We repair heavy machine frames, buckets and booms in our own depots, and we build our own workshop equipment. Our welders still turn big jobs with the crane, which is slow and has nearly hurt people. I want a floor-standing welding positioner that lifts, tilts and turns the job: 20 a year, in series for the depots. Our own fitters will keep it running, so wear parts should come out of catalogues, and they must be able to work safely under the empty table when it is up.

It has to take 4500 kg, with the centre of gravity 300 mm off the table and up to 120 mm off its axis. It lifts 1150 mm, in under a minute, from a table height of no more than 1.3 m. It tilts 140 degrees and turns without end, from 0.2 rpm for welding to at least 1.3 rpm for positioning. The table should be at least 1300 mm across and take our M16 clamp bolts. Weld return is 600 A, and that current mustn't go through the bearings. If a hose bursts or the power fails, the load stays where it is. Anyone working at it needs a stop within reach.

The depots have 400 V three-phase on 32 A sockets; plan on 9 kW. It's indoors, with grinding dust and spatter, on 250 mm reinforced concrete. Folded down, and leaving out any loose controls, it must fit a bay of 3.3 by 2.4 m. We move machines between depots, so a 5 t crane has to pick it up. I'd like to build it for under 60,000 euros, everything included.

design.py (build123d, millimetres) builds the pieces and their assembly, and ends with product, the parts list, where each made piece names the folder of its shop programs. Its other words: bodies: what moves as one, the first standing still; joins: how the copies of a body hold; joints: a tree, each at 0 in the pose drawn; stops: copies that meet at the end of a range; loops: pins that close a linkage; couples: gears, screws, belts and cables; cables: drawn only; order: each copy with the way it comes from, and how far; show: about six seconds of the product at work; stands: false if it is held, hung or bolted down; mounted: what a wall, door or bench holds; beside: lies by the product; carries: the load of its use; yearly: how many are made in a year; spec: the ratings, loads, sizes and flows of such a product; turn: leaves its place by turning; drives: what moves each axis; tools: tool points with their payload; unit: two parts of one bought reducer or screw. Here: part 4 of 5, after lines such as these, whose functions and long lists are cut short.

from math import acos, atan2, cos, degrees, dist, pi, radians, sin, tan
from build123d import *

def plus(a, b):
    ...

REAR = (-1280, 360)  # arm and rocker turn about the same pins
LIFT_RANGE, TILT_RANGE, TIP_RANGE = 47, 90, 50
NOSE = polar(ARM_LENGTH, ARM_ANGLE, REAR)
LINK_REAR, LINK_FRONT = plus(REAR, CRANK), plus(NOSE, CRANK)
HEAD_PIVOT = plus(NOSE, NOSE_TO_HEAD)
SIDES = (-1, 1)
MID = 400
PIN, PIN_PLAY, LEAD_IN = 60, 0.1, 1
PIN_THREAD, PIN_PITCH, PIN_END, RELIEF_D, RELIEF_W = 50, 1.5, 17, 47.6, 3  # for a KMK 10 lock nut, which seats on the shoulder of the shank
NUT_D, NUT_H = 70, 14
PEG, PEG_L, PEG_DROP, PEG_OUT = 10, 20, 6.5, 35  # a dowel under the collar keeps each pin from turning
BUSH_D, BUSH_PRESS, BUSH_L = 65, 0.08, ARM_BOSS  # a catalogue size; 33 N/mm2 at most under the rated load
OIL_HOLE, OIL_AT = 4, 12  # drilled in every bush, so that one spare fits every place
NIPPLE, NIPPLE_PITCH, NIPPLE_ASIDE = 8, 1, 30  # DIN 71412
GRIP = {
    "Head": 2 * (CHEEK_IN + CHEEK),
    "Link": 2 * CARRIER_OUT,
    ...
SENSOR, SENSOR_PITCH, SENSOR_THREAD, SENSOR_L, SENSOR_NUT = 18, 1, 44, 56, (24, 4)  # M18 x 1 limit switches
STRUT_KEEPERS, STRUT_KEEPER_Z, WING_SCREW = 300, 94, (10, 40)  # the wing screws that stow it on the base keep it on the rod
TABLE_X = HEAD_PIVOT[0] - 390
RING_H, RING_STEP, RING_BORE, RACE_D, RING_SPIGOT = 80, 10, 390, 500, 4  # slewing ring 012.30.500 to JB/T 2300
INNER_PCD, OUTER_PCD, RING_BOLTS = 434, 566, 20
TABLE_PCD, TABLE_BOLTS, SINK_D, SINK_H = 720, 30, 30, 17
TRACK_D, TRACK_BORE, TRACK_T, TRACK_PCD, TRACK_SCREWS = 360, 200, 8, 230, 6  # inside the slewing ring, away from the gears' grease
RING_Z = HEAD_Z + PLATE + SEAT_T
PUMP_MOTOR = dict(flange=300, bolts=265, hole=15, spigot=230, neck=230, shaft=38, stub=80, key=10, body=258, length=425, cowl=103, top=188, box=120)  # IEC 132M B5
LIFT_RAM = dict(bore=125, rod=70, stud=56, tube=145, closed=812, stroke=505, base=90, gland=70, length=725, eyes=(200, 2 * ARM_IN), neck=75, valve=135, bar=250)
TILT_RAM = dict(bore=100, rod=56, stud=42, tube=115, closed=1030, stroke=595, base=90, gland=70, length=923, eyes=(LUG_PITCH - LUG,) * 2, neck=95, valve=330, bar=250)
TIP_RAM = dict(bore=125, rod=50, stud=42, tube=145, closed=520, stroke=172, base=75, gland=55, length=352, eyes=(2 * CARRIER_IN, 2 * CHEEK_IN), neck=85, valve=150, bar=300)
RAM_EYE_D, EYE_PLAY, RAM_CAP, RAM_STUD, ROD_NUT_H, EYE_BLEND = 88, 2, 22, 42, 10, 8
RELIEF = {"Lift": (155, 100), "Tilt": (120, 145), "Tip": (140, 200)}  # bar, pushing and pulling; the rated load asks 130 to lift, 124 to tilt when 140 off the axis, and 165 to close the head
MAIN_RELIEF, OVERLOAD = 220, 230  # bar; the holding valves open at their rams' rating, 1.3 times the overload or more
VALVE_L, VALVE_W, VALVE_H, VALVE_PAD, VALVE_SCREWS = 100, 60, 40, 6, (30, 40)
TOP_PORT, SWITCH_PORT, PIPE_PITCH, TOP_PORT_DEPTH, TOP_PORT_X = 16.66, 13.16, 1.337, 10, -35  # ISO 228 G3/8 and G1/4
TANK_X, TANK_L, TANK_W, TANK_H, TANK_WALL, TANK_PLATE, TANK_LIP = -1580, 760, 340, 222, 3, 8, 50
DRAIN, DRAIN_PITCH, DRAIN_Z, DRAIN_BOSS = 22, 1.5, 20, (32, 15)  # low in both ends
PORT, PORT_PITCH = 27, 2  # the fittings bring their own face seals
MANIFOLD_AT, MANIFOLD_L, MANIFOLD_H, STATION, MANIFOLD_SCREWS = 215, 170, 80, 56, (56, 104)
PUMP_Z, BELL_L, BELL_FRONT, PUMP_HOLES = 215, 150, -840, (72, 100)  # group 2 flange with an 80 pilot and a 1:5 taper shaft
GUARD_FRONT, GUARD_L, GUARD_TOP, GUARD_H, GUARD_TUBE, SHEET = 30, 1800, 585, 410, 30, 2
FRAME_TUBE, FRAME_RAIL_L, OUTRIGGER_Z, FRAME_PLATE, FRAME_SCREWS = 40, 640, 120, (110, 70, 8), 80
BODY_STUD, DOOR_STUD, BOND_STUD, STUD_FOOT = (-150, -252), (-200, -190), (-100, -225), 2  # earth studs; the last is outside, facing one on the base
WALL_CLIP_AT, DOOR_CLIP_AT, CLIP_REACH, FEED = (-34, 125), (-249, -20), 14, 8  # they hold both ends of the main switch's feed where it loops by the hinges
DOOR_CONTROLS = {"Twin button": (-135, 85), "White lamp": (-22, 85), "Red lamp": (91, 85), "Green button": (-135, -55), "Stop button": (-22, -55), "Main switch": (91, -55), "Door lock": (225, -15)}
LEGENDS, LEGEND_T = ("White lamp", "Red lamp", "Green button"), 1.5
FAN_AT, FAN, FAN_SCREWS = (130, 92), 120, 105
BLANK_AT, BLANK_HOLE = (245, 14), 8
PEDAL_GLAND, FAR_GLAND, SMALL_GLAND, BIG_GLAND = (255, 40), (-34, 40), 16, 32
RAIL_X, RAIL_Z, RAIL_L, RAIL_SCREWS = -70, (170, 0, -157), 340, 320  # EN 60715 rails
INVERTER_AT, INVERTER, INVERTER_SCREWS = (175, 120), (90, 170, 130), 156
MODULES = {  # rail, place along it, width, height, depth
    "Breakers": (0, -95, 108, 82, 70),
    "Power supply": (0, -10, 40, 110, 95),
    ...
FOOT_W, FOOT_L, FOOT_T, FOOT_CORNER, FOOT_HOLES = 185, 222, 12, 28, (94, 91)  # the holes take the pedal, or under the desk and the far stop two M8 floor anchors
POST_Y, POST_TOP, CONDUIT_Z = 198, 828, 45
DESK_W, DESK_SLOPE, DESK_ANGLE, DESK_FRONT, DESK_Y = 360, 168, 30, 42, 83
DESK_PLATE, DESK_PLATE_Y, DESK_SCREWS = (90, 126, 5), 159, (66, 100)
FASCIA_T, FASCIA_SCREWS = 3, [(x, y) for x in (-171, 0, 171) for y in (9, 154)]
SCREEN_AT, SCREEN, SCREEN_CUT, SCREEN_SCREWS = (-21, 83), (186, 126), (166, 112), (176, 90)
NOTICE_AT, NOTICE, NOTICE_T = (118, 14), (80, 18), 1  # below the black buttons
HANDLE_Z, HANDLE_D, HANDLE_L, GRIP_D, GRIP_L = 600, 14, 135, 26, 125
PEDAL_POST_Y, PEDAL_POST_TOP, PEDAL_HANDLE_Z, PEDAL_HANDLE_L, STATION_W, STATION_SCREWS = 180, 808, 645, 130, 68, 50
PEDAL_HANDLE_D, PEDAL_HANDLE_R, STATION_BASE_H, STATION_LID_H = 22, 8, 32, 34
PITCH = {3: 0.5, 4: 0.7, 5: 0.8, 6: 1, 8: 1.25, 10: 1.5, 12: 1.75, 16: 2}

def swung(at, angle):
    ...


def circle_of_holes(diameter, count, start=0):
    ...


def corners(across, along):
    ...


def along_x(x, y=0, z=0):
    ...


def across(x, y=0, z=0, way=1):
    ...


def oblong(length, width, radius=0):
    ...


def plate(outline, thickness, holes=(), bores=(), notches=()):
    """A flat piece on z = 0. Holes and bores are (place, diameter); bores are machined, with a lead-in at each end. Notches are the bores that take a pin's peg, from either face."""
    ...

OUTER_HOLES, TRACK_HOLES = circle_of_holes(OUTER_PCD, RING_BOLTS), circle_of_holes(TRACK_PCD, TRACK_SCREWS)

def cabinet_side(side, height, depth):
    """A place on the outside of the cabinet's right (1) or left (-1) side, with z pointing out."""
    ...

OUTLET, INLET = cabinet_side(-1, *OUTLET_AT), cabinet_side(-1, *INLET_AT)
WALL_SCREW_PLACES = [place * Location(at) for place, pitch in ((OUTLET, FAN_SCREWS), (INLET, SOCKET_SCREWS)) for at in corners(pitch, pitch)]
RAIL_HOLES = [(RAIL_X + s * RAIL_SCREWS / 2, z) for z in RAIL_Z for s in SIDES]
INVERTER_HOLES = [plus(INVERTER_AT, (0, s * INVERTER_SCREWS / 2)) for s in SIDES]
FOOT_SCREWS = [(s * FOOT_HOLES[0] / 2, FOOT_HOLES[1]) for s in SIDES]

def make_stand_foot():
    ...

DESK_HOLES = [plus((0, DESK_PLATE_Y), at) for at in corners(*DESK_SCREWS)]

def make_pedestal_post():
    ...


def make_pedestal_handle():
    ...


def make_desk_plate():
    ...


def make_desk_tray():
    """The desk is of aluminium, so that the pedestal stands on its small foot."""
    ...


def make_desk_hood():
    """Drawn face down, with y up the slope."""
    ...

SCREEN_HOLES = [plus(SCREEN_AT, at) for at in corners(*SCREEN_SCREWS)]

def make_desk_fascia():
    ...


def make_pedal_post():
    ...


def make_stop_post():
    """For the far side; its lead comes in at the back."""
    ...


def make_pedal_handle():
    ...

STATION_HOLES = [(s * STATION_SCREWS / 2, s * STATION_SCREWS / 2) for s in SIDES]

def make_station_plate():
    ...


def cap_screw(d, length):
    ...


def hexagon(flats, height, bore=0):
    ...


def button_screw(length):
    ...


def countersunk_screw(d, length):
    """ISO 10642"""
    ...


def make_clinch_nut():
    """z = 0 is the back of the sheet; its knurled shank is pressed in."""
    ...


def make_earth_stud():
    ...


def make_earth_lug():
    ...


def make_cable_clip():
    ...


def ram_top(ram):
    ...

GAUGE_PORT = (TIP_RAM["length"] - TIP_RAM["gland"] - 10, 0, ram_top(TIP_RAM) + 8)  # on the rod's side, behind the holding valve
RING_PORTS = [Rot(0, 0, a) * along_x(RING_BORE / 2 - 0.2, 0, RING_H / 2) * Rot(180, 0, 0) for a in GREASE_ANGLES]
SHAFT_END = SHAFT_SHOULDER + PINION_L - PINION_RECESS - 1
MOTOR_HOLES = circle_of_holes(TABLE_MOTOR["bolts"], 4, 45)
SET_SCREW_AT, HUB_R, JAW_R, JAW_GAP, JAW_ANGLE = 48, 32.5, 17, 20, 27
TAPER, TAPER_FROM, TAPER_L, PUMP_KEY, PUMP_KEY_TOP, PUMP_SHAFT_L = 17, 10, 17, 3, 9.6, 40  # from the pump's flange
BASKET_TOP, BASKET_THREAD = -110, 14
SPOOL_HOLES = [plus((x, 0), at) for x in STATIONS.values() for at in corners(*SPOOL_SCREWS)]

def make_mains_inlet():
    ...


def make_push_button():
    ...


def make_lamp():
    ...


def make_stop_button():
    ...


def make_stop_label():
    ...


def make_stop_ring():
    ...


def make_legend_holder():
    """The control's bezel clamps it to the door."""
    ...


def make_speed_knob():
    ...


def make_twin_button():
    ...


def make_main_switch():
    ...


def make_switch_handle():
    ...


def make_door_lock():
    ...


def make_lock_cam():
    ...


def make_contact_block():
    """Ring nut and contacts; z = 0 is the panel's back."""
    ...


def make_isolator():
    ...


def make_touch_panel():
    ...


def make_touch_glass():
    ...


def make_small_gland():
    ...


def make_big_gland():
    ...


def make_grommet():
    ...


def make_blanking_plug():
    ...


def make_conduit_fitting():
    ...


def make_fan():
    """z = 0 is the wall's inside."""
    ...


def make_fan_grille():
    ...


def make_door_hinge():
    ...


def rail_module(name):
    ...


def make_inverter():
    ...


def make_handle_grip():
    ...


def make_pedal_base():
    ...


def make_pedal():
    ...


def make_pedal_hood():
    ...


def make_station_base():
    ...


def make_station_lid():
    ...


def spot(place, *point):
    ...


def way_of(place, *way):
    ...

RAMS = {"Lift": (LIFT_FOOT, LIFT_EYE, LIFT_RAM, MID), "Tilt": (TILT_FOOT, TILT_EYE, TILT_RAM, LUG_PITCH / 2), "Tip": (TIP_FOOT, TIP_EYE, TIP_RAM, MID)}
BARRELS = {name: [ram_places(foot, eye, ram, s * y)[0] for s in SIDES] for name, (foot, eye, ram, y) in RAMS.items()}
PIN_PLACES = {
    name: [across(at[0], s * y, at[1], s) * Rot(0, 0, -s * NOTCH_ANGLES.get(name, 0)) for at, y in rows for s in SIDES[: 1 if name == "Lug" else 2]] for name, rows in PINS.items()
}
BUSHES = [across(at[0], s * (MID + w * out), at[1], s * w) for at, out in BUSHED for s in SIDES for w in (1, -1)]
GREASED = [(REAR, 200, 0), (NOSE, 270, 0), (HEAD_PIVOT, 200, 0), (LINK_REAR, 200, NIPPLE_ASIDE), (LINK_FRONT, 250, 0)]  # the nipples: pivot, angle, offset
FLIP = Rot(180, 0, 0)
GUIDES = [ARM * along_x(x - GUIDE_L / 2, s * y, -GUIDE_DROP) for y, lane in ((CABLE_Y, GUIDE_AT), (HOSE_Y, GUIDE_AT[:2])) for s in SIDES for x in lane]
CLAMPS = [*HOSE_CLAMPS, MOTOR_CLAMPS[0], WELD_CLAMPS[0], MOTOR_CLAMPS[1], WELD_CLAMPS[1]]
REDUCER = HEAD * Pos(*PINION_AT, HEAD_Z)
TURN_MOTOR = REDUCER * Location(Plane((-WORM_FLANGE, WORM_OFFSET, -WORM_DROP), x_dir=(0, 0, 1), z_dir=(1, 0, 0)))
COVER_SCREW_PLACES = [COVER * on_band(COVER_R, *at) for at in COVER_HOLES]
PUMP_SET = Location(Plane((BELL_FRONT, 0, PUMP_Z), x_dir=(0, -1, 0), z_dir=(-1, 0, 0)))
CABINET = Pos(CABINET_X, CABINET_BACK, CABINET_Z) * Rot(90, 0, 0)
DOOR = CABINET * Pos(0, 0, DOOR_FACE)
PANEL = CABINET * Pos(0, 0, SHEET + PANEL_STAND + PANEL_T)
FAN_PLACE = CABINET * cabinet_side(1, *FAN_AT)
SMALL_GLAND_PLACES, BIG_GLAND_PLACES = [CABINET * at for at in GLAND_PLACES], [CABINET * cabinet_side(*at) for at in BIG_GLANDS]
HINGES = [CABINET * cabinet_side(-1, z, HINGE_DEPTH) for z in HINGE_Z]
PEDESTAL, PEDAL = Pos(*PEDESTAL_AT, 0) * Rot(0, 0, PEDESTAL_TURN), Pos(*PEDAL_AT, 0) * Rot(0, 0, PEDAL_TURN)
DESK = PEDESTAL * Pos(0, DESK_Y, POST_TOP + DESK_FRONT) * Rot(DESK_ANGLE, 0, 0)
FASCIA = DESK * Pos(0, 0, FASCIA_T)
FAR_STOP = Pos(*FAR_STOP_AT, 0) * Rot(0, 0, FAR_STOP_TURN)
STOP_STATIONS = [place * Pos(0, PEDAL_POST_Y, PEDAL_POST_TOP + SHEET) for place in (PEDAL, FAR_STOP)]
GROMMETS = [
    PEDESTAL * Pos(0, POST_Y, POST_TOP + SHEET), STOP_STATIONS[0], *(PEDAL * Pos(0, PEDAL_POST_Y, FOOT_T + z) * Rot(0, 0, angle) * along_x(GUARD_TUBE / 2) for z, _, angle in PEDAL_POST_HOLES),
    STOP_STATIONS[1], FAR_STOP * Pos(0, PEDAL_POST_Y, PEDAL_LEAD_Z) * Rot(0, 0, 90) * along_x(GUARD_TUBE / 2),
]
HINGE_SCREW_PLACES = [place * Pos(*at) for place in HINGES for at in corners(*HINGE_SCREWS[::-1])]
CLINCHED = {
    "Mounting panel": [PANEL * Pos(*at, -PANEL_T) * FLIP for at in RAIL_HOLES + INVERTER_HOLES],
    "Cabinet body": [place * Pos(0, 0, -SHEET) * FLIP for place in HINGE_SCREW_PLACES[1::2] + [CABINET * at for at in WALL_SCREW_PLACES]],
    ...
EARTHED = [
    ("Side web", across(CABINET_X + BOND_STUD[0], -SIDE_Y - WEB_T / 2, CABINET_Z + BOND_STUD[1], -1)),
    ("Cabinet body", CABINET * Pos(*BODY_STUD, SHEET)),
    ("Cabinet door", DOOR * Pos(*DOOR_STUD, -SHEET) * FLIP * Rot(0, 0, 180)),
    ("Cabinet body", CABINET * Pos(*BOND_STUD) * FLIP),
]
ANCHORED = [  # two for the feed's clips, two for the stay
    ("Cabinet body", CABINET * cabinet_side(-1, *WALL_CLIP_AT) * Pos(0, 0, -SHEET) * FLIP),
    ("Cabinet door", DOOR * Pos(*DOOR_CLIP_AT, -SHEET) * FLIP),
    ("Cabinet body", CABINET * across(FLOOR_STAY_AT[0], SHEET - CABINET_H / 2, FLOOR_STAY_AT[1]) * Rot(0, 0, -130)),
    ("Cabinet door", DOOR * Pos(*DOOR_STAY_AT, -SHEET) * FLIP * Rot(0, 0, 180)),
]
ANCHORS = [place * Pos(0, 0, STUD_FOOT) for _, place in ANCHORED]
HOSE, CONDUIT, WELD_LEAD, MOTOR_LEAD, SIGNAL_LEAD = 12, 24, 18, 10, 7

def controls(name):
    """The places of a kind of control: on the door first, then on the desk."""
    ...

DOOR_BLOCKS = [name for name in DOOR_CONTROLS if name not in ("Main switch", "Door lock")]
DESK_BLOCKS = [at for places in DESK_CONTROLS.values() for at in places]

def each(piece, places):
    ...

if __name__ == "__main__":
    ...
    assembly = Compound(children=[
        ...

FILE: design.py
        PANEL * Pos(RAIL_X + MODULES["Valve relays"][1], RAIL_Z[1]) * rail_module("Valve relays"),  # Valve relays-1
        PANEL * Pos(RAIL_X + MODULES["Mains terminals"][1], RAIL_Z[2]) * rail_module("Mains terminals"),  # Mains terminals-1
        PANEL * Pos(RAIL_X + MODULES["Terminals"][1], RAIL_Z[2]) * rail_module("Terminals"),  # Terminals-1
        PANEL * Pos(*INVERTER_AT) * make_inverter(),  # Inverter-1
        *each(make_door_hinge(), HINGES),  # Door hinge
        *each(make_earth_stud(), [place for _, place in ANCHORED]),  # Anchor stud
        *each(make_cable_clip(), ANCHORS[:2]),  # Cable clip
        *each(make_earth_lug(), ANCHORS[2:]),  # Stay eye
        *each(hexagon(10, 5.2, 6), [place * Pos(0, 0, 1) for place in ANCHORS]),  # Anchor nut
        *each(button_screw(8), [
            *(PANEL * Pos(*at, 1) for at in RAIL_HOLES),
            *(PANEL * Pos(*at, 3) for at in INVERTER_HOLES),
            *(place * Pos(0, 0, 3) for place in HINGE_SCREW_PLACES),
            *(FASCIA * Pos(*at) for at in FASCIA_SCREWS),
        ]),  # Panel screw
        *each(make_clinch_nut(), [place for places in CLINCHED.values() for place in places]),  # Clinch nut
        FAN_PLACE * Pos(0, 0, -SHEET) * make_fan(),  # Fan-1
        *each(make_fan_grille(), [FAN_PLACE, CABINET * OUTLET]),  # Fan grille
        CABINET * INLET * Rot(0, 0, -90) * make_mains_inlet(),  # Mains inlet-1
        *each(button_screw(12), [*(CABINET * at * Pos(0, 0, 6) for at in WALL_SCREW_PLACES), *COVER_SCREW_PLACES]),  # Wall screw
        CABINET * cabinet_side(1, *BLANK_AT) * make_blanking_plug(),  # Blanking plug-1
        *each(button_screw(16), [FAN_PLACE * Pos(*at, 6) for at in corners(FAN_SCREWS, FAN_SCREWS)]),  # Fan screw
        *each(make_small_gland(), SMALL_GLAND_PLACES),  # Small gland
        *each(hexagon(19, 2.8, SMALL_GLAND), [place * Pos(0, 0, -SHEET) * FLIP for place in SMALL_GLAND_PLACES]),  # Small gland nut
        *each(make_big_gland(), BIG_GLAND_PLACES),  # Big gland
        *each(hexagon(36, 4, BIG_GLAND), [place * Pos(0, 0, -SHEET) * FLIP for place in BIG_GLAND_PLACES]),  # Big gland nut

        *each(make_twin_button(), controls("Twin button")),  # Twin button
        *each(make_lamp(), controls("White lamp")),  # White lamp
        *each(make_lamp(), controls("Red lamp")),  # Red lamp
        *each(make_lamp(), controls("Green lamp")),  # Green lamp
        *each(make_push_button(), controls("Green button")),  # Green button
        *each(make_push_button(), controls("Black button")),  # Black button
        *each(make_stop_button(), controls("Stop button")),  # Stop button
        *each(make_stop_label(), controls("Stop button")[:1]),  # Stop collar
        *each(make_stop_ring(), controls("Stop button")[1:]),  # Stop ring
        *each(make_legend_holder(), [DOOR * Pos(*DOOR_CONTROLS[name]) for name in LEGENDS]),  # Legend holder
        *each(make_speed_knob(), controls("Speed knob")),  # Speed knob
        *each(make_main_switch(), controls("Main switch")),  # Main switch
        *each(make_switch_handle(), controls("Main switch")),  # Switch handle
        controls("Main switch")[0] * Pos(0, 0, -SHEET) * make_isolator(),  # Isolator-1
        *each(make_door_lock(), controls("Door lock")),  # Door lock
        controls("Door lock")[0] * Pos(0, 0, -SHEET) * make_lock_cam(),  # Lock cam-1
        *each(make_contact_block(), [*(DOOR * Pos(*DOOR_CONTROLS[name], -SHEET) for name in DOOR_BLOCKS), *(DESK * Pos(*at) for at in DESK_BLOCKS)]),  # Contact block

        *each(make_stand_foot(), [PEDESTAL, PEDAL, FAR_STOP]),  # Stand foot
        PEDESTAL * Pos(0, POST_Y, FOOT_T) * make_pedestal_post(),  # Pedestal post-1
        PEDESTAL * along_x(FRAME_TUBE / 2, POST_Y, HANDLE_Z) * make_pedestal_handle(),  # Pedestal handle-1
        PEDESTAL * along_x(FRAME_TUBE / 2 + HANDLE_L - GRIP_L + 10, POST_Y, HANDLE_Z) * make_handle_grip(),  # Handle grip-1
        PEDESTAL * Pos(-FRAME_TUBE / 2, POST_Y, CONDUIT_Z) * Rot(0, -90, 0) * make_conduit_fitting(),  # Conduit fitting-1
        *each(make_grommet(), GROMMETS),  # Grommet
        PEDESTAL * Pos(0, DESK_PLATE_Y, POST_TOP - DESK_PLATE[2]) * make_desk_plate(),  # Desk plate-1
        PEDESTAL * Pos(0, DESK_Y, POST_TOP) * make_desk_tray(),  # Desk tray-1
        DESK * Rot(0, 180, 0) * make_desk_hood(),  # Desk hood-1
        DESK * make_desk_fascia(),  # Desk fascia-1
        FASCIA * Pos(*SCREEN_AT) * make_touch_panel(),  # Touch panel-1
        FASCIA * Pos(*SCREEN_AT) * make_touch_glass(),  # Touch glass-1
        FASCIA * Pos(*NOTICE_AT) * plate(oblong(*NOTICE, 2), NOTICE_T),  # Tilt notice-1
        *each(cap_screw(3, 8), [DESK * Pos(*at) * FLIP for at in SCREEN_HOLES]),  # Screen screw

        PEDAL * Pos(0, PEDAL_POST_Y, FOOT_T) * make_pedal_post(),  # Pedal post-1
        PEDAL * across(0, PEDAL_POST_Y - GUARD_TUBE / 2, PEDAL_HANDLE_Z, -1) * make_pedal_handle(),  # Pedal handle-1
        FAR_STOP * Pos(0, PEDAL_POST_Y, FOOT_T) * make_stop_post(),  # Stop post-1
        *each(make_station_plate(), [place * Pos(0, 0, -SHEET) for place in STOP_STATIONS]),  # Station plate
        *each(make_station_base(), STOP_STATIONS),  # Station base
        *each(make_station_lid(), [place * Pos(0, 0, STATION_BASE_H) for place in STOP_STATIONS]),  # Station lid
        *each(make_stop_button(), [place * Pos(0, 0, STATION_BASE_H + STATION_LID_H) for place in STOP_STATIONS]),  # Station button
        *each(make_stop_label(), [place * Pos(0, 0, STATION_BASE_H + STATION_LID_H) for place in STOP_STATIONS]),  # Station collar
        *each(cap_screw(4, 10), [
            *(STOP_STATIONS[0] * Pos(*at, -SHEET) * FLIP for at in STATION_HOLES),
            *(PEDESTAL * Pos(*at, POST_TOP - DESK_PLATE[2]) * FLIP for at in DESK_HOLES),
            *(STOP_STATIONS[1] * Pos(*at, -SHEET) * FLIP for at in STATION_HOLES),
        ]),  # Post screw
        *each(countersunk_screw(8, 20), [PEDAL * Pos(*at, 0.08) * FLIP for at in FOOT_SCREWS]),  # Pedal screw
        PEDAL * Pos(0, 0, FOOT_T) * make_pedal_base(),  # Pedal base-1
        *each(make_pedal(), [PEDAL * Pos(s * 45, 0, FOOT_T) for s in SIDES]),  # Pedal
        PEDAL * Pos(0, 0, FOOT_T) * make_pedal_hood(),  # Pedal hood-1
    ])


# The product


def some(piece, *numbers):
    return [f"{piece}-{k}" for k in numbers]


def run(piece, first, last=None):
    """Copies first to last, or 1 to first."""
    return some(piece, *(range(first, last + 1) if last else range(1, first + 1)))


def made(finish, material, *names):
    return {name: {"folder": name.lower().replace(" ", "_"), "material": material, "finish": finish} for name in names}


def bought(name, material, finish, grams, *threads):
    return {"bought": name, "material": material, "finish": finish, "grams": grams, **({"threads": list(threads)} if threads else {})}


def thread(male, d, start, end, pitch=None):
    return {"male": male, "d": d, "pitch": pitch or PITCH[d], "from": list(start), "to": list(end)}


def tapped(d, places, start, end):
    return [thread(False, d, (*at, start), (*at, end)) for at in places]


def pipe_port(d, x, y, z):
    return thread(False, d, (x, y, z), (x, y, z - TOP_PORT_DEPTH - 2), PIPE_PITCH)


def ram_pieces(name, ram, *grams, ports=()):
    unit = f"hydraulic cylinder {ram['bore']}/{ram['rod']} x {ram['stroke']}, cross-tube eyes with self-lubricating liners for {PIN} mm pins, {ram['bar']} bar, with wiper, rod seal, piston seal and guide rings"
    pad = tapped(6, [plus((ram["valve"], 0), at) for at in corners(*VALVE_SCREWS)], ram_top(ram), ram_top(ram) - 11)
    ends = [(ram["closed"] - ram["neck"] + x, 0, 0) for x in (0, RAM_STUD, RAM_STUD + 2)]
    return {
        f"{name} barrel": bought(unit, "steel", "black paint", grams[0], *pad, *ports),
        f"{name} rod": bought(unit, "steel, hard chromed", "chrome", grams[1], thread(True, ram["stud"], ends[0], ends[1], 2)),
        f"{name} eye": bought(unit, "steel", "#4a4c50 paint", grams[2], thread(False, ram["stud"], ends[0], ends[2], 2)),
    }


def operator(name, colour, grams=25):
    return bought(name, "pa6", colour, grams, thread(True, 22, (0, 0, 0), (0, 0, -14), 1.5))


S355, S235, DC01, ALUMINIUM = "structural steel S355", "mild steel S235", "steel DC01", "aluminium 5052-H32"
GREY, DARK, YELLOW = "#858a94 paint", "#6c7482 paint", "#f7d92e paint"
SLEWING = "four-point ball slewing ring 012.30.500, module 6, 102 teeth, shift +0.5, with lip seals and two grease ports"
REDUCER_NAME = "helical-worm reducer 186:1, 2300 Nm, IEC 90 B14 input, eccentric ring, output 60 x 80 with two keys on reinforced bearings for 45 kN"
TURN_MOTOR_NAME = "three-phase inverter motor, frame 90L B14, 1.5 kW, 1420 rpm, 400 V, with spring brake 10 Nm 24 V 25 W, encoder 1024, thermistor and forced fan 230 V 30 W"
PUMP_MOTOR_NAME = "three-phase pump motor, frame 132M B5, 7.5 kW, 1450 rpm, 400 V"
PUMP_NAME = "gear pump group 2, 11 cm3, 15 l/min, 250 bar, 80 pilot, keyed 1:5 taper shaft"
BRUSH_NAME, SCREEN_NAME = "twin sprung welding earth brush 2 x 400 A, 50 x 32 each, insulated from its foot", "touch panel 7 inch, 24 V 6 W"
STOP_NAME, STATION_NAME = "latching mushroom stop button 22 mm with collar, 2 NC, 24 V", "boxed mushroom stop button with collar, grey lid, 2 NC, 24 V"
SWITCH_NAME, LOCK_NAME, PEDAL_NAME = "main switch 32 A, 3-pole, door mounted", "cam lock 22 mm with two keys", "double foot switch with hood, momentary, 24 V 5 A"
NECK = thread(False, 22, (0, 0, 0), (0, 0, -13), 1.5)
LID_THREAD = thread(True, PORT, (0, 0, 0), (0, 0, -TANK_PLATE - 4), PORT_PITCH)
DRAIN_THREAD = thread(True, DRAIN, (0, 0, 0), (0, 0, -14), DRAIN_PITCH)
NIPPLE_THREAD = thread(True, NIPPLE, (0, 0, 0), (0, 0, -5.5), NIPPLE_PITCH)
PORT_THREAD, SWITCH_THREAD = (thread(True, d, (0, 0, 0), (0, 0, -TOP_PORT_DEPTH), PIPE_PITCH) for d in (TOP_PORT, SWITCH_PORT))
STUD_THREAD = thread(True, 6, (0, 0, STUD_FOOT), (0, 0, STUD_FOOT + 10))
BASKET_ENDS = (0, 0, BASKET_TOP), (0, 0, BASKET_TOP - BASKET_THREAD)

PIECES = {
    **made(DARK, S355, "Side bottom flange", "Side top flange", "Side web", "Inner flange", "Inner web", "End flange", "End web", "Bay rib", "Cross plate", "Bearer", "Pad"),
    **made(DARK, S355, "Outer bracket", "Inner bracket", "Ram lug", "Centre lug", "Boss plate", "Ram boss", "Rest post"),
    **made(GREY, S355, "Arm plate", "Arm boss", "Arm flag", "Arm tie", "Arm tube", "Hose guide", "Clamp post"),
    **made(GREY, S355, "Rocker outer plate", "Rocker inner plate", "Rocker lug", "Rocker cap", "Rocker bar", "Rocker spacer", "Rocker heel", "Rocker flag", "Pivot sleeve"),
    **made(GREY, S355, "Link bar", "Link fork", "Rear link sleeve", "Front link sleeve", "Carrier plate", "Carrier doubler", "Carrier tube", "Switch tab"),
    **made(GREY, S355, "Hose saddle", "Stop ledge", "Stop pad"),
    **made("zinc steel", "galvanised steel DX51D", "Stop shim"),
    **made(GREY, S355, "Head plate", "Outer cheek", "Inner cheek", "Cheek doubler", "Head sleeve", "Ring seat", "Lead hanger", "Gear shroud", "Gear cover"),
    **{  # the pins' bar is bought quenched and tempered
        pin: {**entry, "threads": [thread(True, PIN_THREAD, (0, 0, -grip - RELIEF_W), (0, 0, -grip - PIN_END), PIN_PITCH)]}
        for name, grip in GRIP.items() for pin, entry in made("blackened steel", "alloy steel 42CrMo4", f"{name} pin").items()
    },
    "Bush": bought(f"wrapped bronze bush {PIN} x {BUSH_D} x {BUSH_L}, with grease pockets, drilled {OIL_HOLE} mm at {OIL_AT} from one end", "phosphor bronze", "bronze", 215),
    **made("steel", S355, "Table", "Table spacer", "End washer"),
    **made("copper", "copper", "Earth track"),
    **made("steel", "case-hardening steel 16MnCr5", "Pinion"),
    **made(DARK, S235, "Tank floor", "Tank wall", "Tank rim", "Tank lid", "Drain boss", "Frame rail", "Frame post", "Outrigger", "Frame plate"),
    **made(YELLOW, S235, "Guard sheet", "Guard rail", "Guard post"),
    **made(YELLOW, S355, "Guard gusset", "Guard foot", "Service strut"),
    **made(GREY, DC01, "Cabinet body", "Cabinet rim", "Cabinet door"),
    **made("black rubber", "rubber NBR", "Tank gasket"),
    **made("black rubber", "foam", "Door seal"),
    **made("zinc steel", "galvanised steel DX51D", "Mounting panel"),
    **made(DARK, S235, "Stand foot", "Pedestal post", "Pedestal handle", "Pedal post", "Pedal handle", "Station plate", "Stop post"),
    **made(DARK, S355, "Desk plate"),
    **made(DARK, ALUMINIUM, "Desk tray", "Desk hood"),
    **made("white paint", ALUMINIUM, "Desk fascia"),
    **{name: {"bought": size} for name, size in {  # screws of head, table and power unit are set with thread locker, which also seals those in the tank's lid
        "Valve screw": "ISO4762 M6x50", "Seat screw": "ISO4762 M16x90", "Spacer screw": "ISO4762 M16x55", "Table screw": "ISO4762 M16x40", "Reducer bolt": "ISO4017 M16x40",
        "Pinion screw": "ISO10642 M12x35", "Tank screw": "ISO4762 M12x25", "Bell screw": "ISO4762 M12x35", "Foot screw": "ISO4762 M8x20", "Pump screw": "ISO4762 M8x30",
        "Frame screw": "ISO4762 M10x20", "Cabinet screw": "ISO4762 M8x16", "Screen screw": "ISO4762 M3x8", "Post screw": "ISO4762 M4x10", "Cabinet nut": "ISO4032 M8",
        "Panel bolt": "ISO4762 M8x25", "Socket screw": "ISO4762 M6x16", "Spool screw": "ISO4762 M5x100", "Set screw": "ISO4026 M8x10", "Earth nut": "ISO4032 M6",
        "Motor bolt": "ISO4017 M8x25", "Bell bolt": "ISO4017 M12x35", "Panel screw": "ISO7380 M4x8", "Fan screw": "ISO7380 M4x16", "Wall screw": "ISO7380 M4x12", "Lid screw": "ISO4762 M6x20",
        "Track screw": "ISO10642 M6x20", "Pedal screw": "ISO10642 M8x20", "Dowel": "ISO2338 12x30", "Pin peg": "ISO2338 10x20",
        "Rest screw": "ISO4017 M24x80", "Rest nut": "ISO4032 M24", "Pad screw": "ISO10642 M6x25", "Clamp screw": "ISO4762 M8x40", "Anchor nut": "ISO4032 M6",
    }.items()},
    "Ring nut": bought("lock nut KMK 10, M50 x 1.5, with a steel locking insert and its set screw", "steel", "blackened steel", 200, thread(False, PIN_THREAD, (0, 0, 0), (0, 0, NUT_H), PIN_PITCH)),
    "Shim pack": bought("pack of shim rings DIN 988, 60 x 75, 4.5 in all", "steel", "steel", 56),
    "Clinch nut": bought("self-clinching nut M4, knurled, for a 5.4 hole", "steel", "zinc steel", 0.6, thread(False, 4, (0, 0, 2), (0, 0, -1.4))),
    "Earth stud": bought("earthing weld stud M6 x 10 with a 14 mm flange", "steel", "copper", 4.5, STUD_THREAD),
    "Earth lug": bought("ring terminal M6 for a 6 mm2 earth wire", "copper", "chrome", 2),
    "Anchor stud": bought("weld stud M6 x 10 with a 14 mm flange", "steel", "copper", 4.5, STUD_THREAD),
    "Cable clip": bought(f"rubber-lined P-clip DIN 3016, {FEED} mm, for M6", "steel", "zinc steel", 5),
    "Stay eye": bought("swaged eye M6 for 2 mm coated wire rope", "stainless steel", "steel", 2),
    "Wing screw": bought("wing screw DIN 316, M10 x 40", "steel", "zinc steel", 55, thread(True, WING_SCREW[0], (0, 0, 0), (0, 0, -WING_SCREW[1]))),
    "Hose clamp": bought(f"twin clamp DIN 3015-3 with cover plate, for two hoses of {HOSE} mm", "pp", "green plastic", 65),
    "Motor lead clamp": bought(f"twin clamp DIN 3015-3 with cover plate, for leads of {SIGNAL_LEAD} and {MOTOR_LEAD} mm", "pp", "green plastic", 68),
    "Weld lead clamp": bought(f"twin clamp DIN 3015-3 with cover plate, for two leads of {WELD_LEAD} mm", "pp", "green plastic", 58),
    "Guide liner": bought("rubber edge sleeve for a 47 mm bore, 30 long", "rubber", "black rubber", 12),
    "Switch nut": bought("hex lock nut M18x1, 24 across flats, 4 high", "brass", "chrome", 8, thread(False, SENSOR, (0, 0, 0), (0, 0, SENSOR_NUT[1]), SENSOR_PITCH)),
    "Grease nipple": bought("cone-head grease nipple M8 x 1", "steel", "zinc steel", 4, NIPPLE_THREAD),
    "Grease elbow": bought("elbow fitting M8 x 1 for 6 mm grease tube", "brass", "brass", 18, NIPPLE_THREAD),
    **ram_pieces("Lift", LIFT_RAM, 38000, 25000, 8000),
    **ram_pieces("Tilt", TILT_RAM, 28000, 24000, 6500),
    **ram_pieces("Tip", TIP_RAM, 21000, 10000, 5000, ports=[pipe_port(SWITCH_PORT, *GAUGE_PORT)]),
    "Holding valve": bought(
        f"double counterbalance valve, flanged, G3/8, 40 l/min, pilot ratio 4, set to {LIFT_RAM['bar']} bar on lift and tilt and {TIP_RAM['bar']} bar on tip",
        "steel", "zinc steel", 1900, pipe_port(TOP_PORT, TOP_PORT_X, 0, VALVE_H),
    ),
    "Hose elbow": bought("swept hose elbow G3/8 with swivel nut and ferrule", "steel", "zinc steel", 110, PORT_THREAD),
    "Port plug": bought("blanking plug G3/8 with face seal", "steel", "zinc steel", 28, PORT_THREAD),
    "Pressure switch": bought(f"pressure switch G1/4, 400 bar, 24 V, opens at {OVERLOAD} bar, with angled M12 plug", "stainless steel", "steel", 100, SWITCH_THREAD),
    "Slewing inner ring": bought(SLEWING, "steel", "steel", 41000, *(thread(False, NIPPLE, spot(port, 0, 0, 0), spot(port, 0, 0, -9), NIPPLE_PITCH) for port in RING_PORTS)),
    "Slewing gear ring": bought(SLEWING, "steel", "steel", 48000, *tapped(16, OUTER_HOLES, RING_H, RING_H - 32)),
    "Reducer case": bought(REDUCER_NAME, "cast iron", "#aab6bb paint", 51000),
    "Reducer eccentric": bought(REDUCER_NAME, "steel", "steel", 1000),
    "Reducer output": bought(REDUCER_NAME, "steel", "steel", 20000, *tapped(12, [(0, 0)], SHAFT_END, SHAFT_END - 28)),
    "Reducer worm": bought(REDUCER_NAME, "steel", "steel", 3000),
    "Table motor stator": bought(TURN_MOTOR_NAME, "aluminium", "#aab6bb paint", 22000, *tapped(8, MOTOR_HOLES, 0, -14)),
    "Table motor rotor": bought(TURN_MOTOR_NAME, "steel", "steel", 5000),
    "Brush holder": bought(BRUSH_NAME, "brass", "brass", 3500),
    "Earth brush": bought(BRUSH_NAME, "copper graphite", "copper", 480),
    "Limit switch": bought("fail-safe inductive switch M18 x 1, flush, on from 1 to 5 mm, 24 V, two safety outputs, with lead", "brass", "chrome", 90, thread(True, SENSOR, (0, 0, 0), (0, 0, SENSOR_THREAD), SENSOR_PITCH)),
    "Suction strainer": bought("suction pipe with elbow, M27 x 2", "steel", "zinc steel", 400, LID_THREAD, thread(True, DRAIN, *BASKET_ENDS, DRAIN_PITCH)),
    "Strainer basket": bought("suction strainer 125 micron, 20 l/min, M22 x 1.5", "steel", "zinc steel", 150, thread(False, DRAIN, *BASKET_ENDS, DRAIN_PITCH)),
    "Drain cock": bought("drain cock M22 x 1.5 with face seal and hose tail", "brass", "chrome", 190, DRAIN_THREAD),
    "Drain plug": bought("magnetic drain plug M22 x 1.5 with face seal", "steel", "zinc steel", 70, DRAIN_THREAD),
    "Return filter": bought("spin-on return filter 25 micron with down pipe, M27 x 2", "steel", "white paint", 1400, LID_THREAD),
    "Filler breather": bought("filler breather with dipstick, M27 x 2", "steel", "chrome", 250, LID_THREAD),
    "Manifold": bought(f"manifold ISO 4401 size 03, three stations, with flow controls, relief valve {MAIN_RELIEF} bar, normally open unloading valve 24 V 18 W and gauge", "steel", "zinc steel", 9000, *tapped(5, SPOOL_HOLES, MANIFOLD_H, MANIFOLD_H - 13)),
    "Section relief": bought("sandwich plate ISO 4401 size 03 with sealed relief valves on A and B: " + ", ".join(f"{kind.lower()} {a} and {b} bar" for kind, (a, b) in RELIEF.items()), "steel", "zinc steel", 1400),
    "Solenoid valve": bought("4/3 directional valve ISO 4401 size 03, A and B to tank in the centre, two solenoids 24 V 30 W", "steel", "black paint", 2000),
    "Mains inlet": bought("flanged mains inlet IEC 60309, IP44, 400 V 32 A, 3P + N + PE", "pa6", "red plastic", 250),
    "Return socket": bought("flanged welding socket 700 A", "brass", "black plastic", 450),
    "Junction box": bought("junction box IP67, 24 V, sixteen M12 sockets", "pbt", "grey plastic", 380),
    "Pump motor stator": bought(PUMP_MOTOR_NAME, "aluminium", "#3a5a8c paint", 33000),
    "Pump motor rotor": bought(PUMP_MOTOR_NAME, "steel", "steel", 13000),
    "Bell housing": bought("bell housing 300 with foot, for a group 2 pump", "aluminium", "aluminium", 6000, *tapped(12, circle_of_holes(PUMP_MOTOR["bolts"], 4, 45), 0, 22), *tapped(8, corners(*PUMP_HOLES), BELL_L, BELL_L - 16)),
    "Coupling": bought("jaw coupling hub size 28, bore 38 with keyway", "steel", "steel", 1400, thread(False, 8, (0, HUB_R, SET_SCREW_AT), (0, 22.3, SET_SCREW_AT))),
    "Coupling spider": bought("jaw coupling spider size 28, 98 Shore A, 160 Nm", "tpu", "red plastic", 30),
    "Pump hub": bought("jaw coupling hub size 28, 1:5 taper bore with keyway", "steel", "steel", 520),
    "Pump nut": bought("self-locking hex nut M12x1.5, 19 across flats, 10 high", "steel", "zinc steel", 16, thread(False, 12, (0, 0, 0), (0, 0, 10), 1.5)),
    "Gear pump": bought(PUMP_NAME, "aluminium", "aluminium", 3200),
    "Pump shaft": bought(PUMP_NAME, "steel", "steel", 300, thread(True, 12, (0, 0, -TAPER_FROM - TAPER_L), (0, 0, -PUMP_SHAFT_L), 1.5)),
    "Panel spacer": bought("spacer sleeve 16 x 8.4 x 10", "steel", "zinc steel", 11),
    "Din rail": bought("top-hat rail EN 60715 35 x 7.5, 340 long", "steel", "zinc steel", 120),
    "Breakers": bought("circuit breakers 400 V: 3-pole C10 for the inverter, 2-pole C4 for the power supply and the motor's fan, 1-pole C4 for the coils", "pa6", "white plastic", 700),
    "Power supply": bought("rail power supply 230 V to 24 V 5 A 120 W", "aluminium", "aluminium", 600),
    "Controller": bought("compact PLC 24 V, 24 inputs, 16 outputs, 2 analogue inputs 0 to 10 V with a 10 V reference, 1 analogue output", "pc", "dark grey plastic", 450),
    "Contactor": bought("contactor 400 V 18 A, coil 24 V, with motor breaker set to 15 A", "pa6", "grey plastic", 800),
    "Safety relay": bought("configurable safety relay 24 V, 12 safe inputs, 6 safe outputs, with manual reset", "pa6", "yellow plastic", 250),
    "Valve relays": bought("relay module 24 V, 8 x 6 A", "pa6", "green plastic", 300),
    "Mains terminals": bought("terminal row 6 mm2, 41 A, 5 ways of which one is earth, with a warning cover", "pa6", "grey plastic", 110),
    "Terminals": bought("double-deck terminal row 2.5 mm2, 500 V 24 A, 48 blocks, 96 ways with earth terminals", "pa6", "grey plastic", 800),
    "Inverter": bought("closed-loop frequency inverter 400 V 1.5 kW 4.1 A with encoder input, safe torque off and braking resistor", "pc", "dark grey plastic", 1400),
    "Door hinge": bought("butt hinge 52 x 36", "steel", "black paint", 50),
    "Fan": bought("fan 120 x 120 x 25, 24 V 4 W", "pbt", "black plastic", 160, *tapped(4, corners(FAN_SCREWS, FAN_SCREWS), 0, -25)),
    "Fan grille": bought("fan grille 120 with filter mat, IP54", "abs", "#454c4a plastic", 50),
    "Small gland": bought("cable gland M16 x 1.5, cable 4.5 to 10 mm", "pa6", "black plastic", 8, thread(True, SMALL_GLAND, (0, 0, 0), (0, 0, -10), 1.5)),
    "Small gland nut": bought("hex lock nut M16x1.5, 19 across flats, 2.8 high", "brass", "chrome", 3, thread(False, SMALL_GLAND, (0, 0, 0), (0, 0, 2.8), 1.5)),
    "Big gland": bought("conduit gland M32 x 1.5 for 25 mm conduit", "pa6", "black plastic", 30, thread(True, BIG_GLAND, (0, 0, 0), (0, 0, -10), 1.5)),
    "Big gland nut": bought("hex lock nut M32x1.5, 36 across flats, 4 high", "brass", "chrome", 10, thread(False, BIG_GLAND, (0, 0, 0), (0, 0, 4), 1.5)),
    "Grommet": bought("open grommet for a 16 mm hole in 2 mm sheet, bore 10", "rubber", "black rubber", 1),
    "Conduit fitting": bought("snap-in fitting for 25 mm conduit", "pa6", "black plastic", 9),
    "Blanking plug": bought("blanking plug for an 8 mm hole in 2 mm sheet", "rubber", "black rubber", 1),

    "Legend holder": bought("legend plate holder 30 x 50 for 22 mm controls", "pa6", "black plastic", 2),
    "Twin button": operator("twin push button 22 mm, pump start and stop", "#2f8f62 plastic"),
    "White lamp": operator("signal lamp 22 mm, LED, 24 V, white", "white plastic"),
    "Red lamp": operator("signal lamp 22 mm, LED, 24 V, red", "red plastic"),
    "Green lamp": operator("signal lamp 22 mm, LED, 24 V, green", "#1fc47a plastic"),
    "Green button": operator("push button 22 mm, momentary, green", "#45d6a0 plastic"),
    "Black button": operator("push button 22 mm, momentary, black", "#3c4048 plastic"),
    "Stop button": operator(STOP_NAME, "#ee3f4a plastic"),
    "Stop collar": bought(STOP_NAME, "pa6", "yellow plastic", 3),
    "Stop ring": bought(STOP_NAME, "pa6", "yellow plastic", 4),
    "Speed knob": operator("potentiometer 22 mm, 10k, with knob", "black plastic"),
    "Main switch": operator(SWITCH_NAME, "#c9cdd2 plastic", 40),
    "Switch handle": bought(SWITCH_NAME, "pa6", "black plastic", 25),
    "Isolator": bought(SWITCH_NAME, "pa6", "grey plastic", 180, NECK),
    "Door lock": {**operator(LOCK_NAME, "chrome", 60), "material": "zinc"},
    "Lock cam": bought(LOCK_NAME, "steel", "zinc steel", 40, NECK),
    "Contact block": bought("contact block with ring nut for 22 mm controls, 24 V 3 A", "pa6", "grey plastic", 25, NECK),
    "Handle grip": bought("handle grip 26 x 125 for a 14 mm bar", "rubber", "#3c4048 plastic", 55),
    "Touch panel": bought(SCREEN_NAME, "abs", "#7d8aa0 plastic", 500, *tapped(3, corners(*SCREEN_SCREWS), 0, 6)),
    "Touch glass": bought(SCREEN_NAME, "glass", "#c3cde6 plastic", 25),
    "Tilt notice": bought("self-adhesive engraved plate 80 x 18 x 1: works only bolted down, tilt only with all six floor nuts tight", "aluminium", YELLOW, 4),
    "Station base": bought(STATION_NAME, "pc", "black plastic", 60, *tapped(4, STATION_HOLES, 0, 10)),
    "Station lid": bought(STATION_NAME, "pc", "#e4e4ec plastic", 70),
    "Station button": bought(STATION_NAME, "pa6", "#ee3f4a plastic", 25),
    "Station collar": bought(STATION_NAME, "pa6", "yellow plastic", 3),
    "Pedal base": bought(PEDAL_NAME, "aluminium", "#b4b8bc paint", 900, *tapped(8, FOOT_SCREWS, 0, 11)),
    "Pedal": bought(PEDAL_NAME, "aluminium", "#c4c0c0 paint", 120),
    "Pedal hood": bought(PEDAL_NAME, "aluminium", "#ffa028 paint", 600),
}

# Each pin is kept in the plates of one body: by its nut along the axis, and by its peg against turning
PIN_NUMBERS = {pin: k for k, pin in enumerate((pin for name, places in PIN_PLACES.items() for pin in run(f"{name} pin", len(places))), 1)}


def pinned(name, *numbers):
    return [copy for pin in some(f"{name} pin", *numbers) for copy in (pin, f"Ring nut-{PIN_NUMBERS[pin]}", f"Pin peg-{PIN_NUMBERS[pin]}")]


def bushed(*numbers):
    return [*some("Bush", *numbers), *some("Shim pack", *numbers)]


def link_bushes(k):
    return 15 + 2 * k, 16 + 2 * k, 19 + 2 * k, 20 + 2 * k


def valve_of(name, k):
    """A ram's holding valve, then its screws and fittings."""
    number = 2 * list(RAMS).index(name) + k
    fittings = [f"Hose elbow-{k}"] if name == "Lift" else [f"Port plug-{number - 2}", *[f"Pressure switch-{k}"] * (name == "Tip")]
    return [f"Holding valve-{number}", *run("Valve screw", 4 * number - 3, 4 * number), *fittings]


def clinch_nuts(piece):
    owners = [name for name, places in CLINCHED.items() for _ in places]
    return [f"Clinch nut-{k}" for k, name in enumerate(owners, 1) if name == piece]


NAMED_SIDES = ((1, "near", -1), (2, "far", 1))
BODIES = {
    "base": [],
    "arm": [
        *run("Arm plate", 4), *run("Arm boss", 4), "Arm flag-1", *run("Arm tie", 2), "Arm tube-1", *run("Hose guide", len(GUIDES)), *run("Guide liner", len(GUIDES)),
        *run("Clamp post", 2), *run("Hose clamp", 2), "Motor lead clamp-1", "Weld lead clamp-1", *run("Clamp screw", 4),
        *bushed(1, 2, 3, 4), *run("Grease nipple", 11, 14), *pinned("Arm", 1, 2, 3, 4),
    ],
    "rocker": [
        *run("Rocker outer plate", 2), *run("Rocker inner plate", 2), *run("Rocker lug", 3), "Rocker cap-1", "Rocker bar-1", *run("Rocker spacer", 2), *run("Rocker heel", 2), "Rocker flag-1", *run("Pivot sleeve", 2),
        *bushed(5, 6, 7, 8), *run("Grease nipple", 2), *pinned("Rocker", 1, 2), *pinned("Lug", 2),
    ],
    **{f"{side} link": [f"Link bar-{k}", *some("Link fork", 2 * k - 1, 2 * k), f"Rear link sleeve-{k}", f"Front link sleeve-{k}", *bushed(*link_bushes(k)), *some("Grease nipple", 6 + k, 8 + k)] for k, side, _ in NAMED_SIDES},
    "carrier": [
        *run("Carrier plate", 4), *run("Carrier doubler", 4), "Carrier tube-1", *run("Pivot sleeve", 3, 4), *bushed(9, 10, 11, 12), *run("Grease nipple", 3, 4),
        *run("Hose saddle", 2), *pinned("Link", 1, 2), *pinned("Carrier", 1, 2, 3, 4), "Switch tab-1", "Limit switch-5", *run("Switch nut", 9, 10),
        *run("Stop ledge", 4), *run("Stop shim", 4), *run("Stop pad", 4), *run("Pad screw", 8),
    ],
    "head": [
        "Head plate-1", *run("Outer cheek", 2), *run("Inner cheek", 2), *run("Cheek doubler", 4), *run("Head sleeve", 2), "Ring seat-1", *bushed(13, 14, 15, 16), *pinned("Head", 1, 2),
        "Gear shroud-1", "Gear cover-1", *clinch_nuts("Gear shroud"), *run("Wall screw", 9, 12), *some("Grease nipple", 5, 6, 15, 16), *run("Grease elbow", 4),
        "Slewing inner ring-1", *run("Seat screw", RING_BOLTS), "Reducer case-1", "Reducer eccentric-1", *run("Reducer bolt", 4), "Table motor stator-1", *run("Motor bolt", 4),
        "Brush holder-1", *run("Earth brush", 2), *run("Foot screw", 2), "Lead hanger-1", "Clamp post-3", "Motor lead clamp-2", "Weld lead clamp-2", *run("Clamp screw", 5, 6),
    ],
    "table": ["Table-1", "Table spacer-1", "Slewing gear ring-1", "Earth track-1", *run("Track screw", TRACK_SCREWS), *run("Dowel", 2), *run("Spacer screw", RING_BOLTS), *run("Table screw", TABLE_BOLTS)],
    "pinion": ["Pinion-1", "Reducer output-1", "End washer-1", "Pinion screw-1"],
    "rotor": ["Table motor rotor-1", "Reducer worm-1"],
    "pump": ["Pump motor rotor-1", "Coupling-1", "Set screw-1", "Coupling spider-1", "Pump hub-1", "Pump nut-1", "Pump shaft-1"],
    **{f"{side} {name.lower()} barrel": [f"{name} barrel-{k}", *valve_of(name, k)] for name in RAMS for k, side, _ in NAMED_SIDES},
    **{f"{side} {name.lower()} rod": [f"{name} rod-{k}", f"{name} eye-{k}"] for name in RAMS for k, side, _ in NAMED_SIDES},
}


def joined(how, first, *others):
    return [[first, other, how] for other in others]


def base_welds(k):
    """MAG fillet welds of one side's two beams."""
    side, inner, ribs = f"Side web-{k}", f"Inner web-{k}", some("Bay rib", 2 * k - 1, 2 * k)
    return [
        *joined("weld", side, f"Side bottom flange-{k}", f"Side top flange-{k}", *run("End web", 2), *ribs, f"Ram boss-{2 * k - 1}"),
        *joined("weld", inner, *some("Inner flange", k, k + 2), *run("End web", 2), *ribs, f"Ram boss-{2 * k}", "Cross plate-1"),
        *joined("weld", f"Side bottom flange-{k}", *run("End flange", 2), *some("Pad", k, k + 2, k + 4)),
        *joined("weld", f"Side top flange-{k}", *run("End flange", 3, 4), f"Outer bracket-{k}"),
        *joined("weld", f"Inner flange-{k}", *run("End flange", 2), *run("Bearer", 3), f"Pad-{k + 8}"),
        *joined("weld", f"Inner flange-{k + 2}", *run("End flange", 3, 4), f"Inner bracket-{k}", f"Ram lug-{k}", f"Rest post-{k}"),
        *joined("weld", f"Boss plate-{2 * k - 1}", f"Ram boss-{2 * k - 1}", f"Side bottom flange-{k}", f"Side top flange-{k}"),
        *joined("weld", f"Boss plate-{2 * k}", f"Ram boss-{2 * k}", *some("Inner flange", k, k + 2)),
        *joined("weld", f"End web-{k}", *some("End flange", k, k + 2)),
        *joined("weld", f"End flange-{k}", f"Pad-{k + 6}"),
    ]


def linkage_joins(k):
    outer, inner = 2 * k - 1, 2 * k
    return [
        *joined("weld", f"Arm tie-{k}", *some("Arm plate", outer, inner)),
        *joined("weld", f"Arm plate-{inner}", f"Arm boss-{inner}", "Arm tube-1", *run("Hose guide", 3 * k - 2, 3 * k), f"Clamp post-{k}"),
        *joined("weld", f"Arm plate-{outer}", f"Arm boss-{outer}", *run("Hose guide", 2 * k + 5, 2 * k + 6)),
        *joined("weld", f"Rocker inner plate-{k}", "Rocker bar-1", f"Rocker spacer-{k}", f"Pivot sleeve-{k}"),
        *joined("weld", f"Rocker outer plate-{k}", f"Pivot sleeve-{k}"),
        *joined("weld", f"Rocker spacer-{k}", f"Rocker lug-{outer}", f"Rocker heel-{k}"),
        *joined("weld", f"Link bar-{k}", *some("Link fork", outer, inner), f"Rear link sleeve-{k}"),
        *joined("weld", f"Front link sleeve-{k}", *some("Link fork", outer, inner)),
        *joined("weld", f"Carrier plate-{outer}", f"Carrier doubler-{outer}", f"Pivot sleeve-{k + 2}", f"Hose saddle-{k}", f"Stop ledge-{outer}"),
        *joined("weld", f"Carrier plate-{inner}", f"Carrier doubler-{inner}", f"Pivot sleeve-{k + 2}", f"Hose saddle-{k}", f"Stop ledge-{inner}", "Carrier tube-1"),
        *joined("weld", f"Outer cheek-{k}", "Head plate-1", f"Head sleeve-{k}", f"Cheek doubler-{outer}"),
        *joined("weld", f"Inner cheek-{k}", "Head plate-1", f"Head sleeve-{k}", f"Cheek doubler-{inner}"),
        *joined("weld", "Head plate-1", *some("Cheek doubler", outer, inner)),
        *([f"Bush-{4 * row + outer + w}", seat, "press"] for row, seats in enumerate((
            some("Arm boss", outer, inner), some("Pivot sleeve", k, k), some("Pivot sleeve", k + 2, k + 2),
            some("Head sleeve", k, k), some("Rear link sleeve", k, k), some("Front link sleeve", k, k),
        )) for w, seat in enumerate(seats)),
    ]


def guard_welds(k):
    pair = (2 * k - 1, 2 * k)
    return [
        *joined("weld", f"Guard sheet-{k}", *some("Guard rail", *pair), *some("Guard post", *pair)),
        *(weld for j in pair for weld in joined("weld", f"Guard post-{j}", *some("Guard rail", *pair), f"Guard gusset-{j}")),
        *([f"Guard gusset-{j}", f"Guard foot-{j}", "weld"] for j in pair),
        *joined("weld", f"Frame post-{k}", "Frame rail-1", f"Outrigger-{k}"),
        [f"Outrigger-{k}", f"Frame plate-{k}", "weld"],
        *joined("weld", f"Tank wall-{k}", "Tank floor-1", "Tank rim-1", f"Drain boss-{k}"),
    ]


JOINS = [
    *(join for k in (1, 2) for join in base_welds(k) + linkage_joins(k) + guard_welds(k)),
    *joined("weld", "Centre lug-1", "Cross plate-1", "End web-1", "End flange-3"),
    *joined("weld", "Rocker bar-1", *run("Rocker lug", 3)),
    *joined("weld", "Rocker cap-1", *run("Rocker lug", 3)),
    *joined("weld", "Head plate-1", "Ring seat-1", "Gear shroud-1", "Lead hanger-1", "Clamp post-3"),
    ["Tank wall-1", "Tank wall-2", "weld"],
    ["Cabinet body-1", "Cabinet rim-1", "weld"],
    ["Door seal-1", "Cabinet rim-1", "glue"],  # it is self-adhesive
    ["Blanking plug-1", "Cabinet body-1", "snap"],
    ["Switch tab-1", "Carrier plate-2", "weld"],
    ["Arm flag-1", "Arm plate-2", "weld"],
    ["Rocker flag-1", "Rocker inner plate-1", "weld"],
    *([f"Pin peg-{k}", pin, "press"] for pin, k in PIN_NUMBERS.items()),
    *([f"Guide liner-{k}", f"Hose guide-{k}", "snap"] for k in range(1, len(GUIDES) + 1)),
    *([nut, f"{piece}-1", "press"] for piece in CLINCHED for nut in clinch_nuts(piece)),
    *([f"Earth stud-{k}", f"{piece}-1", "weld"] for k, (piece, _) in enumerate(EARTHED, 1)),
    *([f"Anchor stud-{k}", f"{piece}-1", "weld"] for k, (piece, _) in enumerate(ANCHORED, 1)),
    *joined("weld", "Pedestal post-1", "Stand foot-1", "Pedestal handle-1", "Desk plate-1"),
    ["Desk tray-1", "Desk hood-1", "weld"],
    *joined("weld", "Pedal post-1", "Stand foot-2", "Pedal handle-1", "Station plate-1"),
    *joined("weld", "Stop post-1", "Stand foot-3", "Station plate-2"),
    ["Tilt notice-1", "Desk fascia-1", "glue"],  # it is self-adhesive too
    ["Handle grip-1", "Pedestal handle-1", "press"],  # the rubber is stretched over the bar
    ["Conduit fitting-1", "Pedestal post-1", "snap"],
    *([grommet, wall, "snap"] for grommet, wall in zip(run("Grommet", 7), ["Desk tray-1", "Station plate-1", *["Pedal post-1"] * 3, "Station plate-2", "Stop post-1"])),
    ["Touch glass-1", "Touch panel-1", "glue"],  # bonded by its maker
    *joined("press", "Table spacer-1", *run("Dowel", 2)),
    *([f"{name}-1", f"Din rail-{row[0] + 1}", "snap"] for name, row in MODULES.items()),
]

X, Y, Z, NX, NY, NZ = [1, 0, 0], [0, 1, 0], [0, 0, 1], [-1, 0, 0], [0, -1, 0], [0, 0, -1]


def pivot(at, y=0):
    return [at[0], y, at[1]]


def hinge(name, on, moves, at, axis=Y, **more):
    return {"name": name, "type": "hinge", "on": on, "moves": moves, "at": at, "axis": axis, **more}


RAM_BODIES = {"Lift": ("base", "arm"), "Tilt": ("base", "rocker"), "Tip": ("carrier", "head")}
JOINTS = [
    hinge("lift", "base", "arm", pivot(REAR), NY, range=[0, LIFT_RANGE], after={"tilt": 0, "tip": 0}),
    hinge("tilt", "base", "rocker", pivot(REAR), range=[0, TILT_RANGE], after={"lift": 0, "tip": 0}),
    hinge("nose", "arm", "carrier", pivot(NOSE)),
    hinge("tip", "carrier", "head", pivot(HEAD_PIVOT), range=[0, TIP_RANGE], after={"lift": LIFT_RANGE, "tilt": TILT_RANGE}),  # with tilt, 140 degrees; the safety relay frees it with the arm up
    hinge("turn", "head", "table", [TABLE_X, 0, RING_Z + RING_H / 2], Z),
    hinge("pinion", "head", "pinion", spot(REDUCER, 0, 0, 0), Z),
    hinge("rotor", "head", "rotor", spot(TURN_MOTOR, 0, 0, 0), X),
    hinge("pump", "base", "pump", spot(PUMP_SET, 0, 0, 0), X),
    *(hinge(f"{side} link", "rocker", f"{side} link", pivot(LINK_REAR, s * MID)) for _, side, s in NAMED_SIDES),
]
LOOPS = [{"between": [f"{side} link", "carrier"], "at": pivot(LINK_FRONT, s * MID), "axis": Y} for _, side, s in NAMED_SIDES]
for kind, (foot, eye, ram, y) in RAMS.items():
    for k, side, s in NAMED_SIDES:
        unit, out = f"{side} {kind.lower()}", dist(foot, eye) - ram["closed"]
        JOINTS.append(hinge(f"{unit} foot", RAM_BODIES[kind][0], f"{unit} barrel", pivot(foot, s * y)))
        JOINTS.append({"name": f"{unit} stroke", "type": "slide", "on": f"{unit} barrel", "moves": f"{unit} rod", "at": spot(BARRELS[kind][k - 1], ram["length"], 0, 0), "axis": way_of(BARRELS[kind][k - 1], 1, 0, 0)})
        LOOPS.append({"between": [f"{unit} rod", RAM_BODIES[kind][1]], "at": pivot(eye, s * y), "axis": Y})


def ram_torque(kind, centre, pulling=False, turned=0):
    """N m of both rams about centre at their section's relief, where the rated load, 300 off the face, asks most of them:
    104 kN m to lift from the bottom, 51 to bring the rocker back from upright, 35 to close the upright head.
    To tilt from level, where their lever is shortest, it asks 25, and the tilt rams pull 36."""
    foot, eye, ram, _ = RAMS[kind]
    eye = plus(centre, swung((eye[0] - centre[0], eye[1] - centre[1]), -turned))
    lever = abs((eye[0] - foot[0]) * (centre[1] - foot[1]) - (eye[1] - foot[1]) * (centre[0] - foot[0])) / dist(foot, eye)
    return round(2 * RELIEF[kind][pulling] / 10 * pi / 4 * (ram["bore"] ** 2 - pulling * ram["rod"] ** 2) * lever / 1000, -2)


DRIVES = [  # speeds from 15 l/min; the counterbalance valves are the brakes of the rams
    *({"joint": kind.lower(), "by": [f"{kind} barrel-1", f"{kind} rod-1"], "rated": round(0.9 * torque, -2), "peak": torque, "speed": speed, "brake": True} for kind, torque, speed in (
        ("Lift", ram_torque("Lift", REAR), 1), ("Tilt", ram_torque("Tilt", REAR, turned=TILT_RANGE), 2.5), ("Tip", ram_torque("Tip", HEAD_PIVOT, pulling=True), 2.5),
    )),
    {"joint": "turn", "by": ["Table motor stator-1", "Table motor rotor-1"], "rated": 6300, "peak": 9400, "speed": 9, "brake": True},  # the peak is 1900 N m and 33 kN at the reducer
    {"joint": "pump", "by": ["Pump motor stator-1", "Pump motor rotor-1"], "rated": 49, "peak": 110, "speed": 8700},
]


def put(copies, way=Z, travel=300):
    return {"put": [copies] if isinstance(copies, str) else copies, "from": way, "travel": travel}


def lead(copies, *path):
    """For what goes in round a corner."""
    return {"put": [copies] if isinstance(copies, str) else copies, "path": [list(move) for move in path]}


def group(name, first, *steps):
    return {"group": name, "steps": [{"put": [first] if isinstance(first, str) else first}, *steps]}


def out_of(side):
    return [0, side, 0]


NUT_WAYS = {"Foot": lambda s: [(0, -50 * s, 0), (0, 0, 500)], "Rear": lambda s: [(0, 0, 600)]}


def pin_steps(name, *numbers):
    """Each pin gets its peg and goes in from its own side, and its nut goes on from the middle."""
    steps = []
    for k in numbers:
        (pin, nut, peg), s = pinned(name, k), -1 if name == "Lug" or k % 2 else 1
        steps += [
            group(f"pegged {pin}", pin, put(peg, way_of(PIN_PLACES[name][k - 1], 1, 0, 0), PEG_L)), put(f"@pegged {pin}", out_of(s), GRIP[name] + 60),
            lead(nut, (0, -s * (PIN_END + 2), 0), *NUT_WAYS.get(name, lambda s: [])(s)),
        ]
    return steps


def bush_steps(*numbers, piece="Bush"):
    return [put(f"{piece}-{k}", way_of(BUSHES[k - 1], 0, 0, 1), BUSH_L + 5) for k in numbers]


def fork_steps(sleeves, plates):
    """On each side a sleeve goes through the inner plate, and the outer plate onto it."""
    return [put(copy, out_of(s), 60) for s, *pair in zip(SIDES, sleeves, plates) for copy in pair]


def nipple_steps(*numbers):
    return [put(f"Grease nipple-{k}", [cos(radians(a)), 0, sin(radians(a))], 12) for k in numbers for a in [GREASED[(k - 1) // 2][1]]]


def earth_steps(k, *path):
    return [lead(f"Earth {name}-{k}", *path) for name in ("stud", "lug", "nut")]


def anchor_steps(k, *path):
    return [lead(copy, *path) for copy in (f"Anchor stud-{k}", f"Cable clip-{k}" if k < 3 else f"Stay eye-{k - 2}", f"Anchor nut-{k}")]


def switch_steps(*numbers):
    """Each goes through its slot from the middle, and gets a nut on either side."""
    return [lead(copy, (0, y, 0), (0, 0, 500)) for k in numbers for copy, y in ((f"Limit switch-{k}", 40), (f"Switch nut-{2 * k - 1}", -14), (f"Switch nut-{2 * k}", 22))]


def clamp_steps(first, *clamps):
    return [put(copy, way_of(CLAMPS[k - 1], 0, 0, 1), 45) for k, clamp in enumerate(clamps, first) for copy in (clamp, f"Clamp screw-{k}")]


def ram_steps(kind):
    steps = []
    for k, side, _ in NAMED_SIDES:
        valve, *screws = valve_of(kind, k)
        up = way_of(BARRELS[kind][k - 1], 0, 0, 1)
        steps += [group(f"{side} {kind} ram", [f"{kind} {part}-{k}" for part in ("barrel", "rod", "eye")], put(valve, up, 50), put(screws, up, 60)), put(f"@{side} {kind} ram", Z, 700)]
    return steps


def link_steps(k, side):
    return [
        group(f"{side} link", f"Link bar-{k}", put(f"Link fork-{2 * k - 1}", out_of(2 * k - 3), 50), put(f"Link fork-{2 * k}", out_of(3 - 2 * k), 50), put([f"Rear link sleeve-{k}", f"Front link sleeve-{k}"], Y, 200),
              *bush_steps(*link_bushes(k)), *nipple_steps(6 + k, 8 + k)),
        lead(f"@{side} link", (-120, 0, 0), (0, 0, 400)),
    ]


def guard_steps(k, side, s):
    pair = (2 * k - 1, 2 * k)
    return [
        group(f"{side} guard", f"Guard rail-{pair[0]}", put(some("Guard post", *pair)), put(f"Guard rail-{pair[1]}"), put(some("Guard gusset", *pair), out_of(-s), 50), put(some("Guard foot", *pair), NZ, 50), put(f"Guard sheet-{k}", out_of(s), 50)),
        put(f"@{side} guard", Z, 500), lead(run("Frame screw", 4 * k - 3, 4 * k - 2), (0, 0, 30), (1200, 0, 0)), put(run("Frame screw", 4 * k - 1, 4 * k), Z, 30),
    ]


PUMP_WAY, DESK_WAY = way_of(PUMP_SET, 0, 0, 1), way_of(DESK, 0, 0, 1)
DESK_BACK, OUT_OF_CABINET = way_of(DESK, 0, 0, -1), (0, -300, 0)
ORDER = [  # each weldment is bored and painted before anything bought is fitted to it
    group(
        "base", run("Side bottom flange", 2), put(run("End flange", 2)), put(run("Inner flange", 2)), put(run("Pad", 10), NZ, 50), put(run("Bearer", 3)),
        put(run("Side web", 2)), put(run("Inner web", 2)), put(run("End web", 2)), put([*run("Bay rib", 4), "Cross plate-1", *run("Boss plate", 4)]), put(some("Ram boss", 1, 4), NY, 90), put(some("Ram boss", 2, 3), Y, 90),
        put(run("Side top flange", 2)), put(run("Inner flange", 3, 4)), put("Centre lug-1", Z, 400), put("End flange-3", X), put("End flange-4"), put([*run("Ram lug", 2), *run("Outer bracket", 2), *run("Inner bracket", 2), *run("Rest post", 2)]),
    ),
    {"put": ["@base"]},
    *earth_steps(1, (0, -120, 0)), put("Junction box-1", Y, 100), put(run("Socket screw", 5, 6), Y, 100), put("Return socket-1", Y, 100), put(run("Socket screw", 4), Y, 80),
    put("Service strut-1", Y, 100), put(run("Wing screw", 2), Y, 150), put(run("Rest nut", 2), Z, 30), put(run("Rest screw", 2), Z, 90),
    group(
        "lid", "Tank lid-1", put(["Suction strainer-1", "Return filter-1", "Filler breather-1"]), put("Strainer basket-1", NZ, 120),
        put("Manifold-1"), put(run("Foot screw", 3, 6)), put(run("Section relief", 3)), put(run("Solenoid valve", 3)), put(run("Spool screw", 12)),
    ),
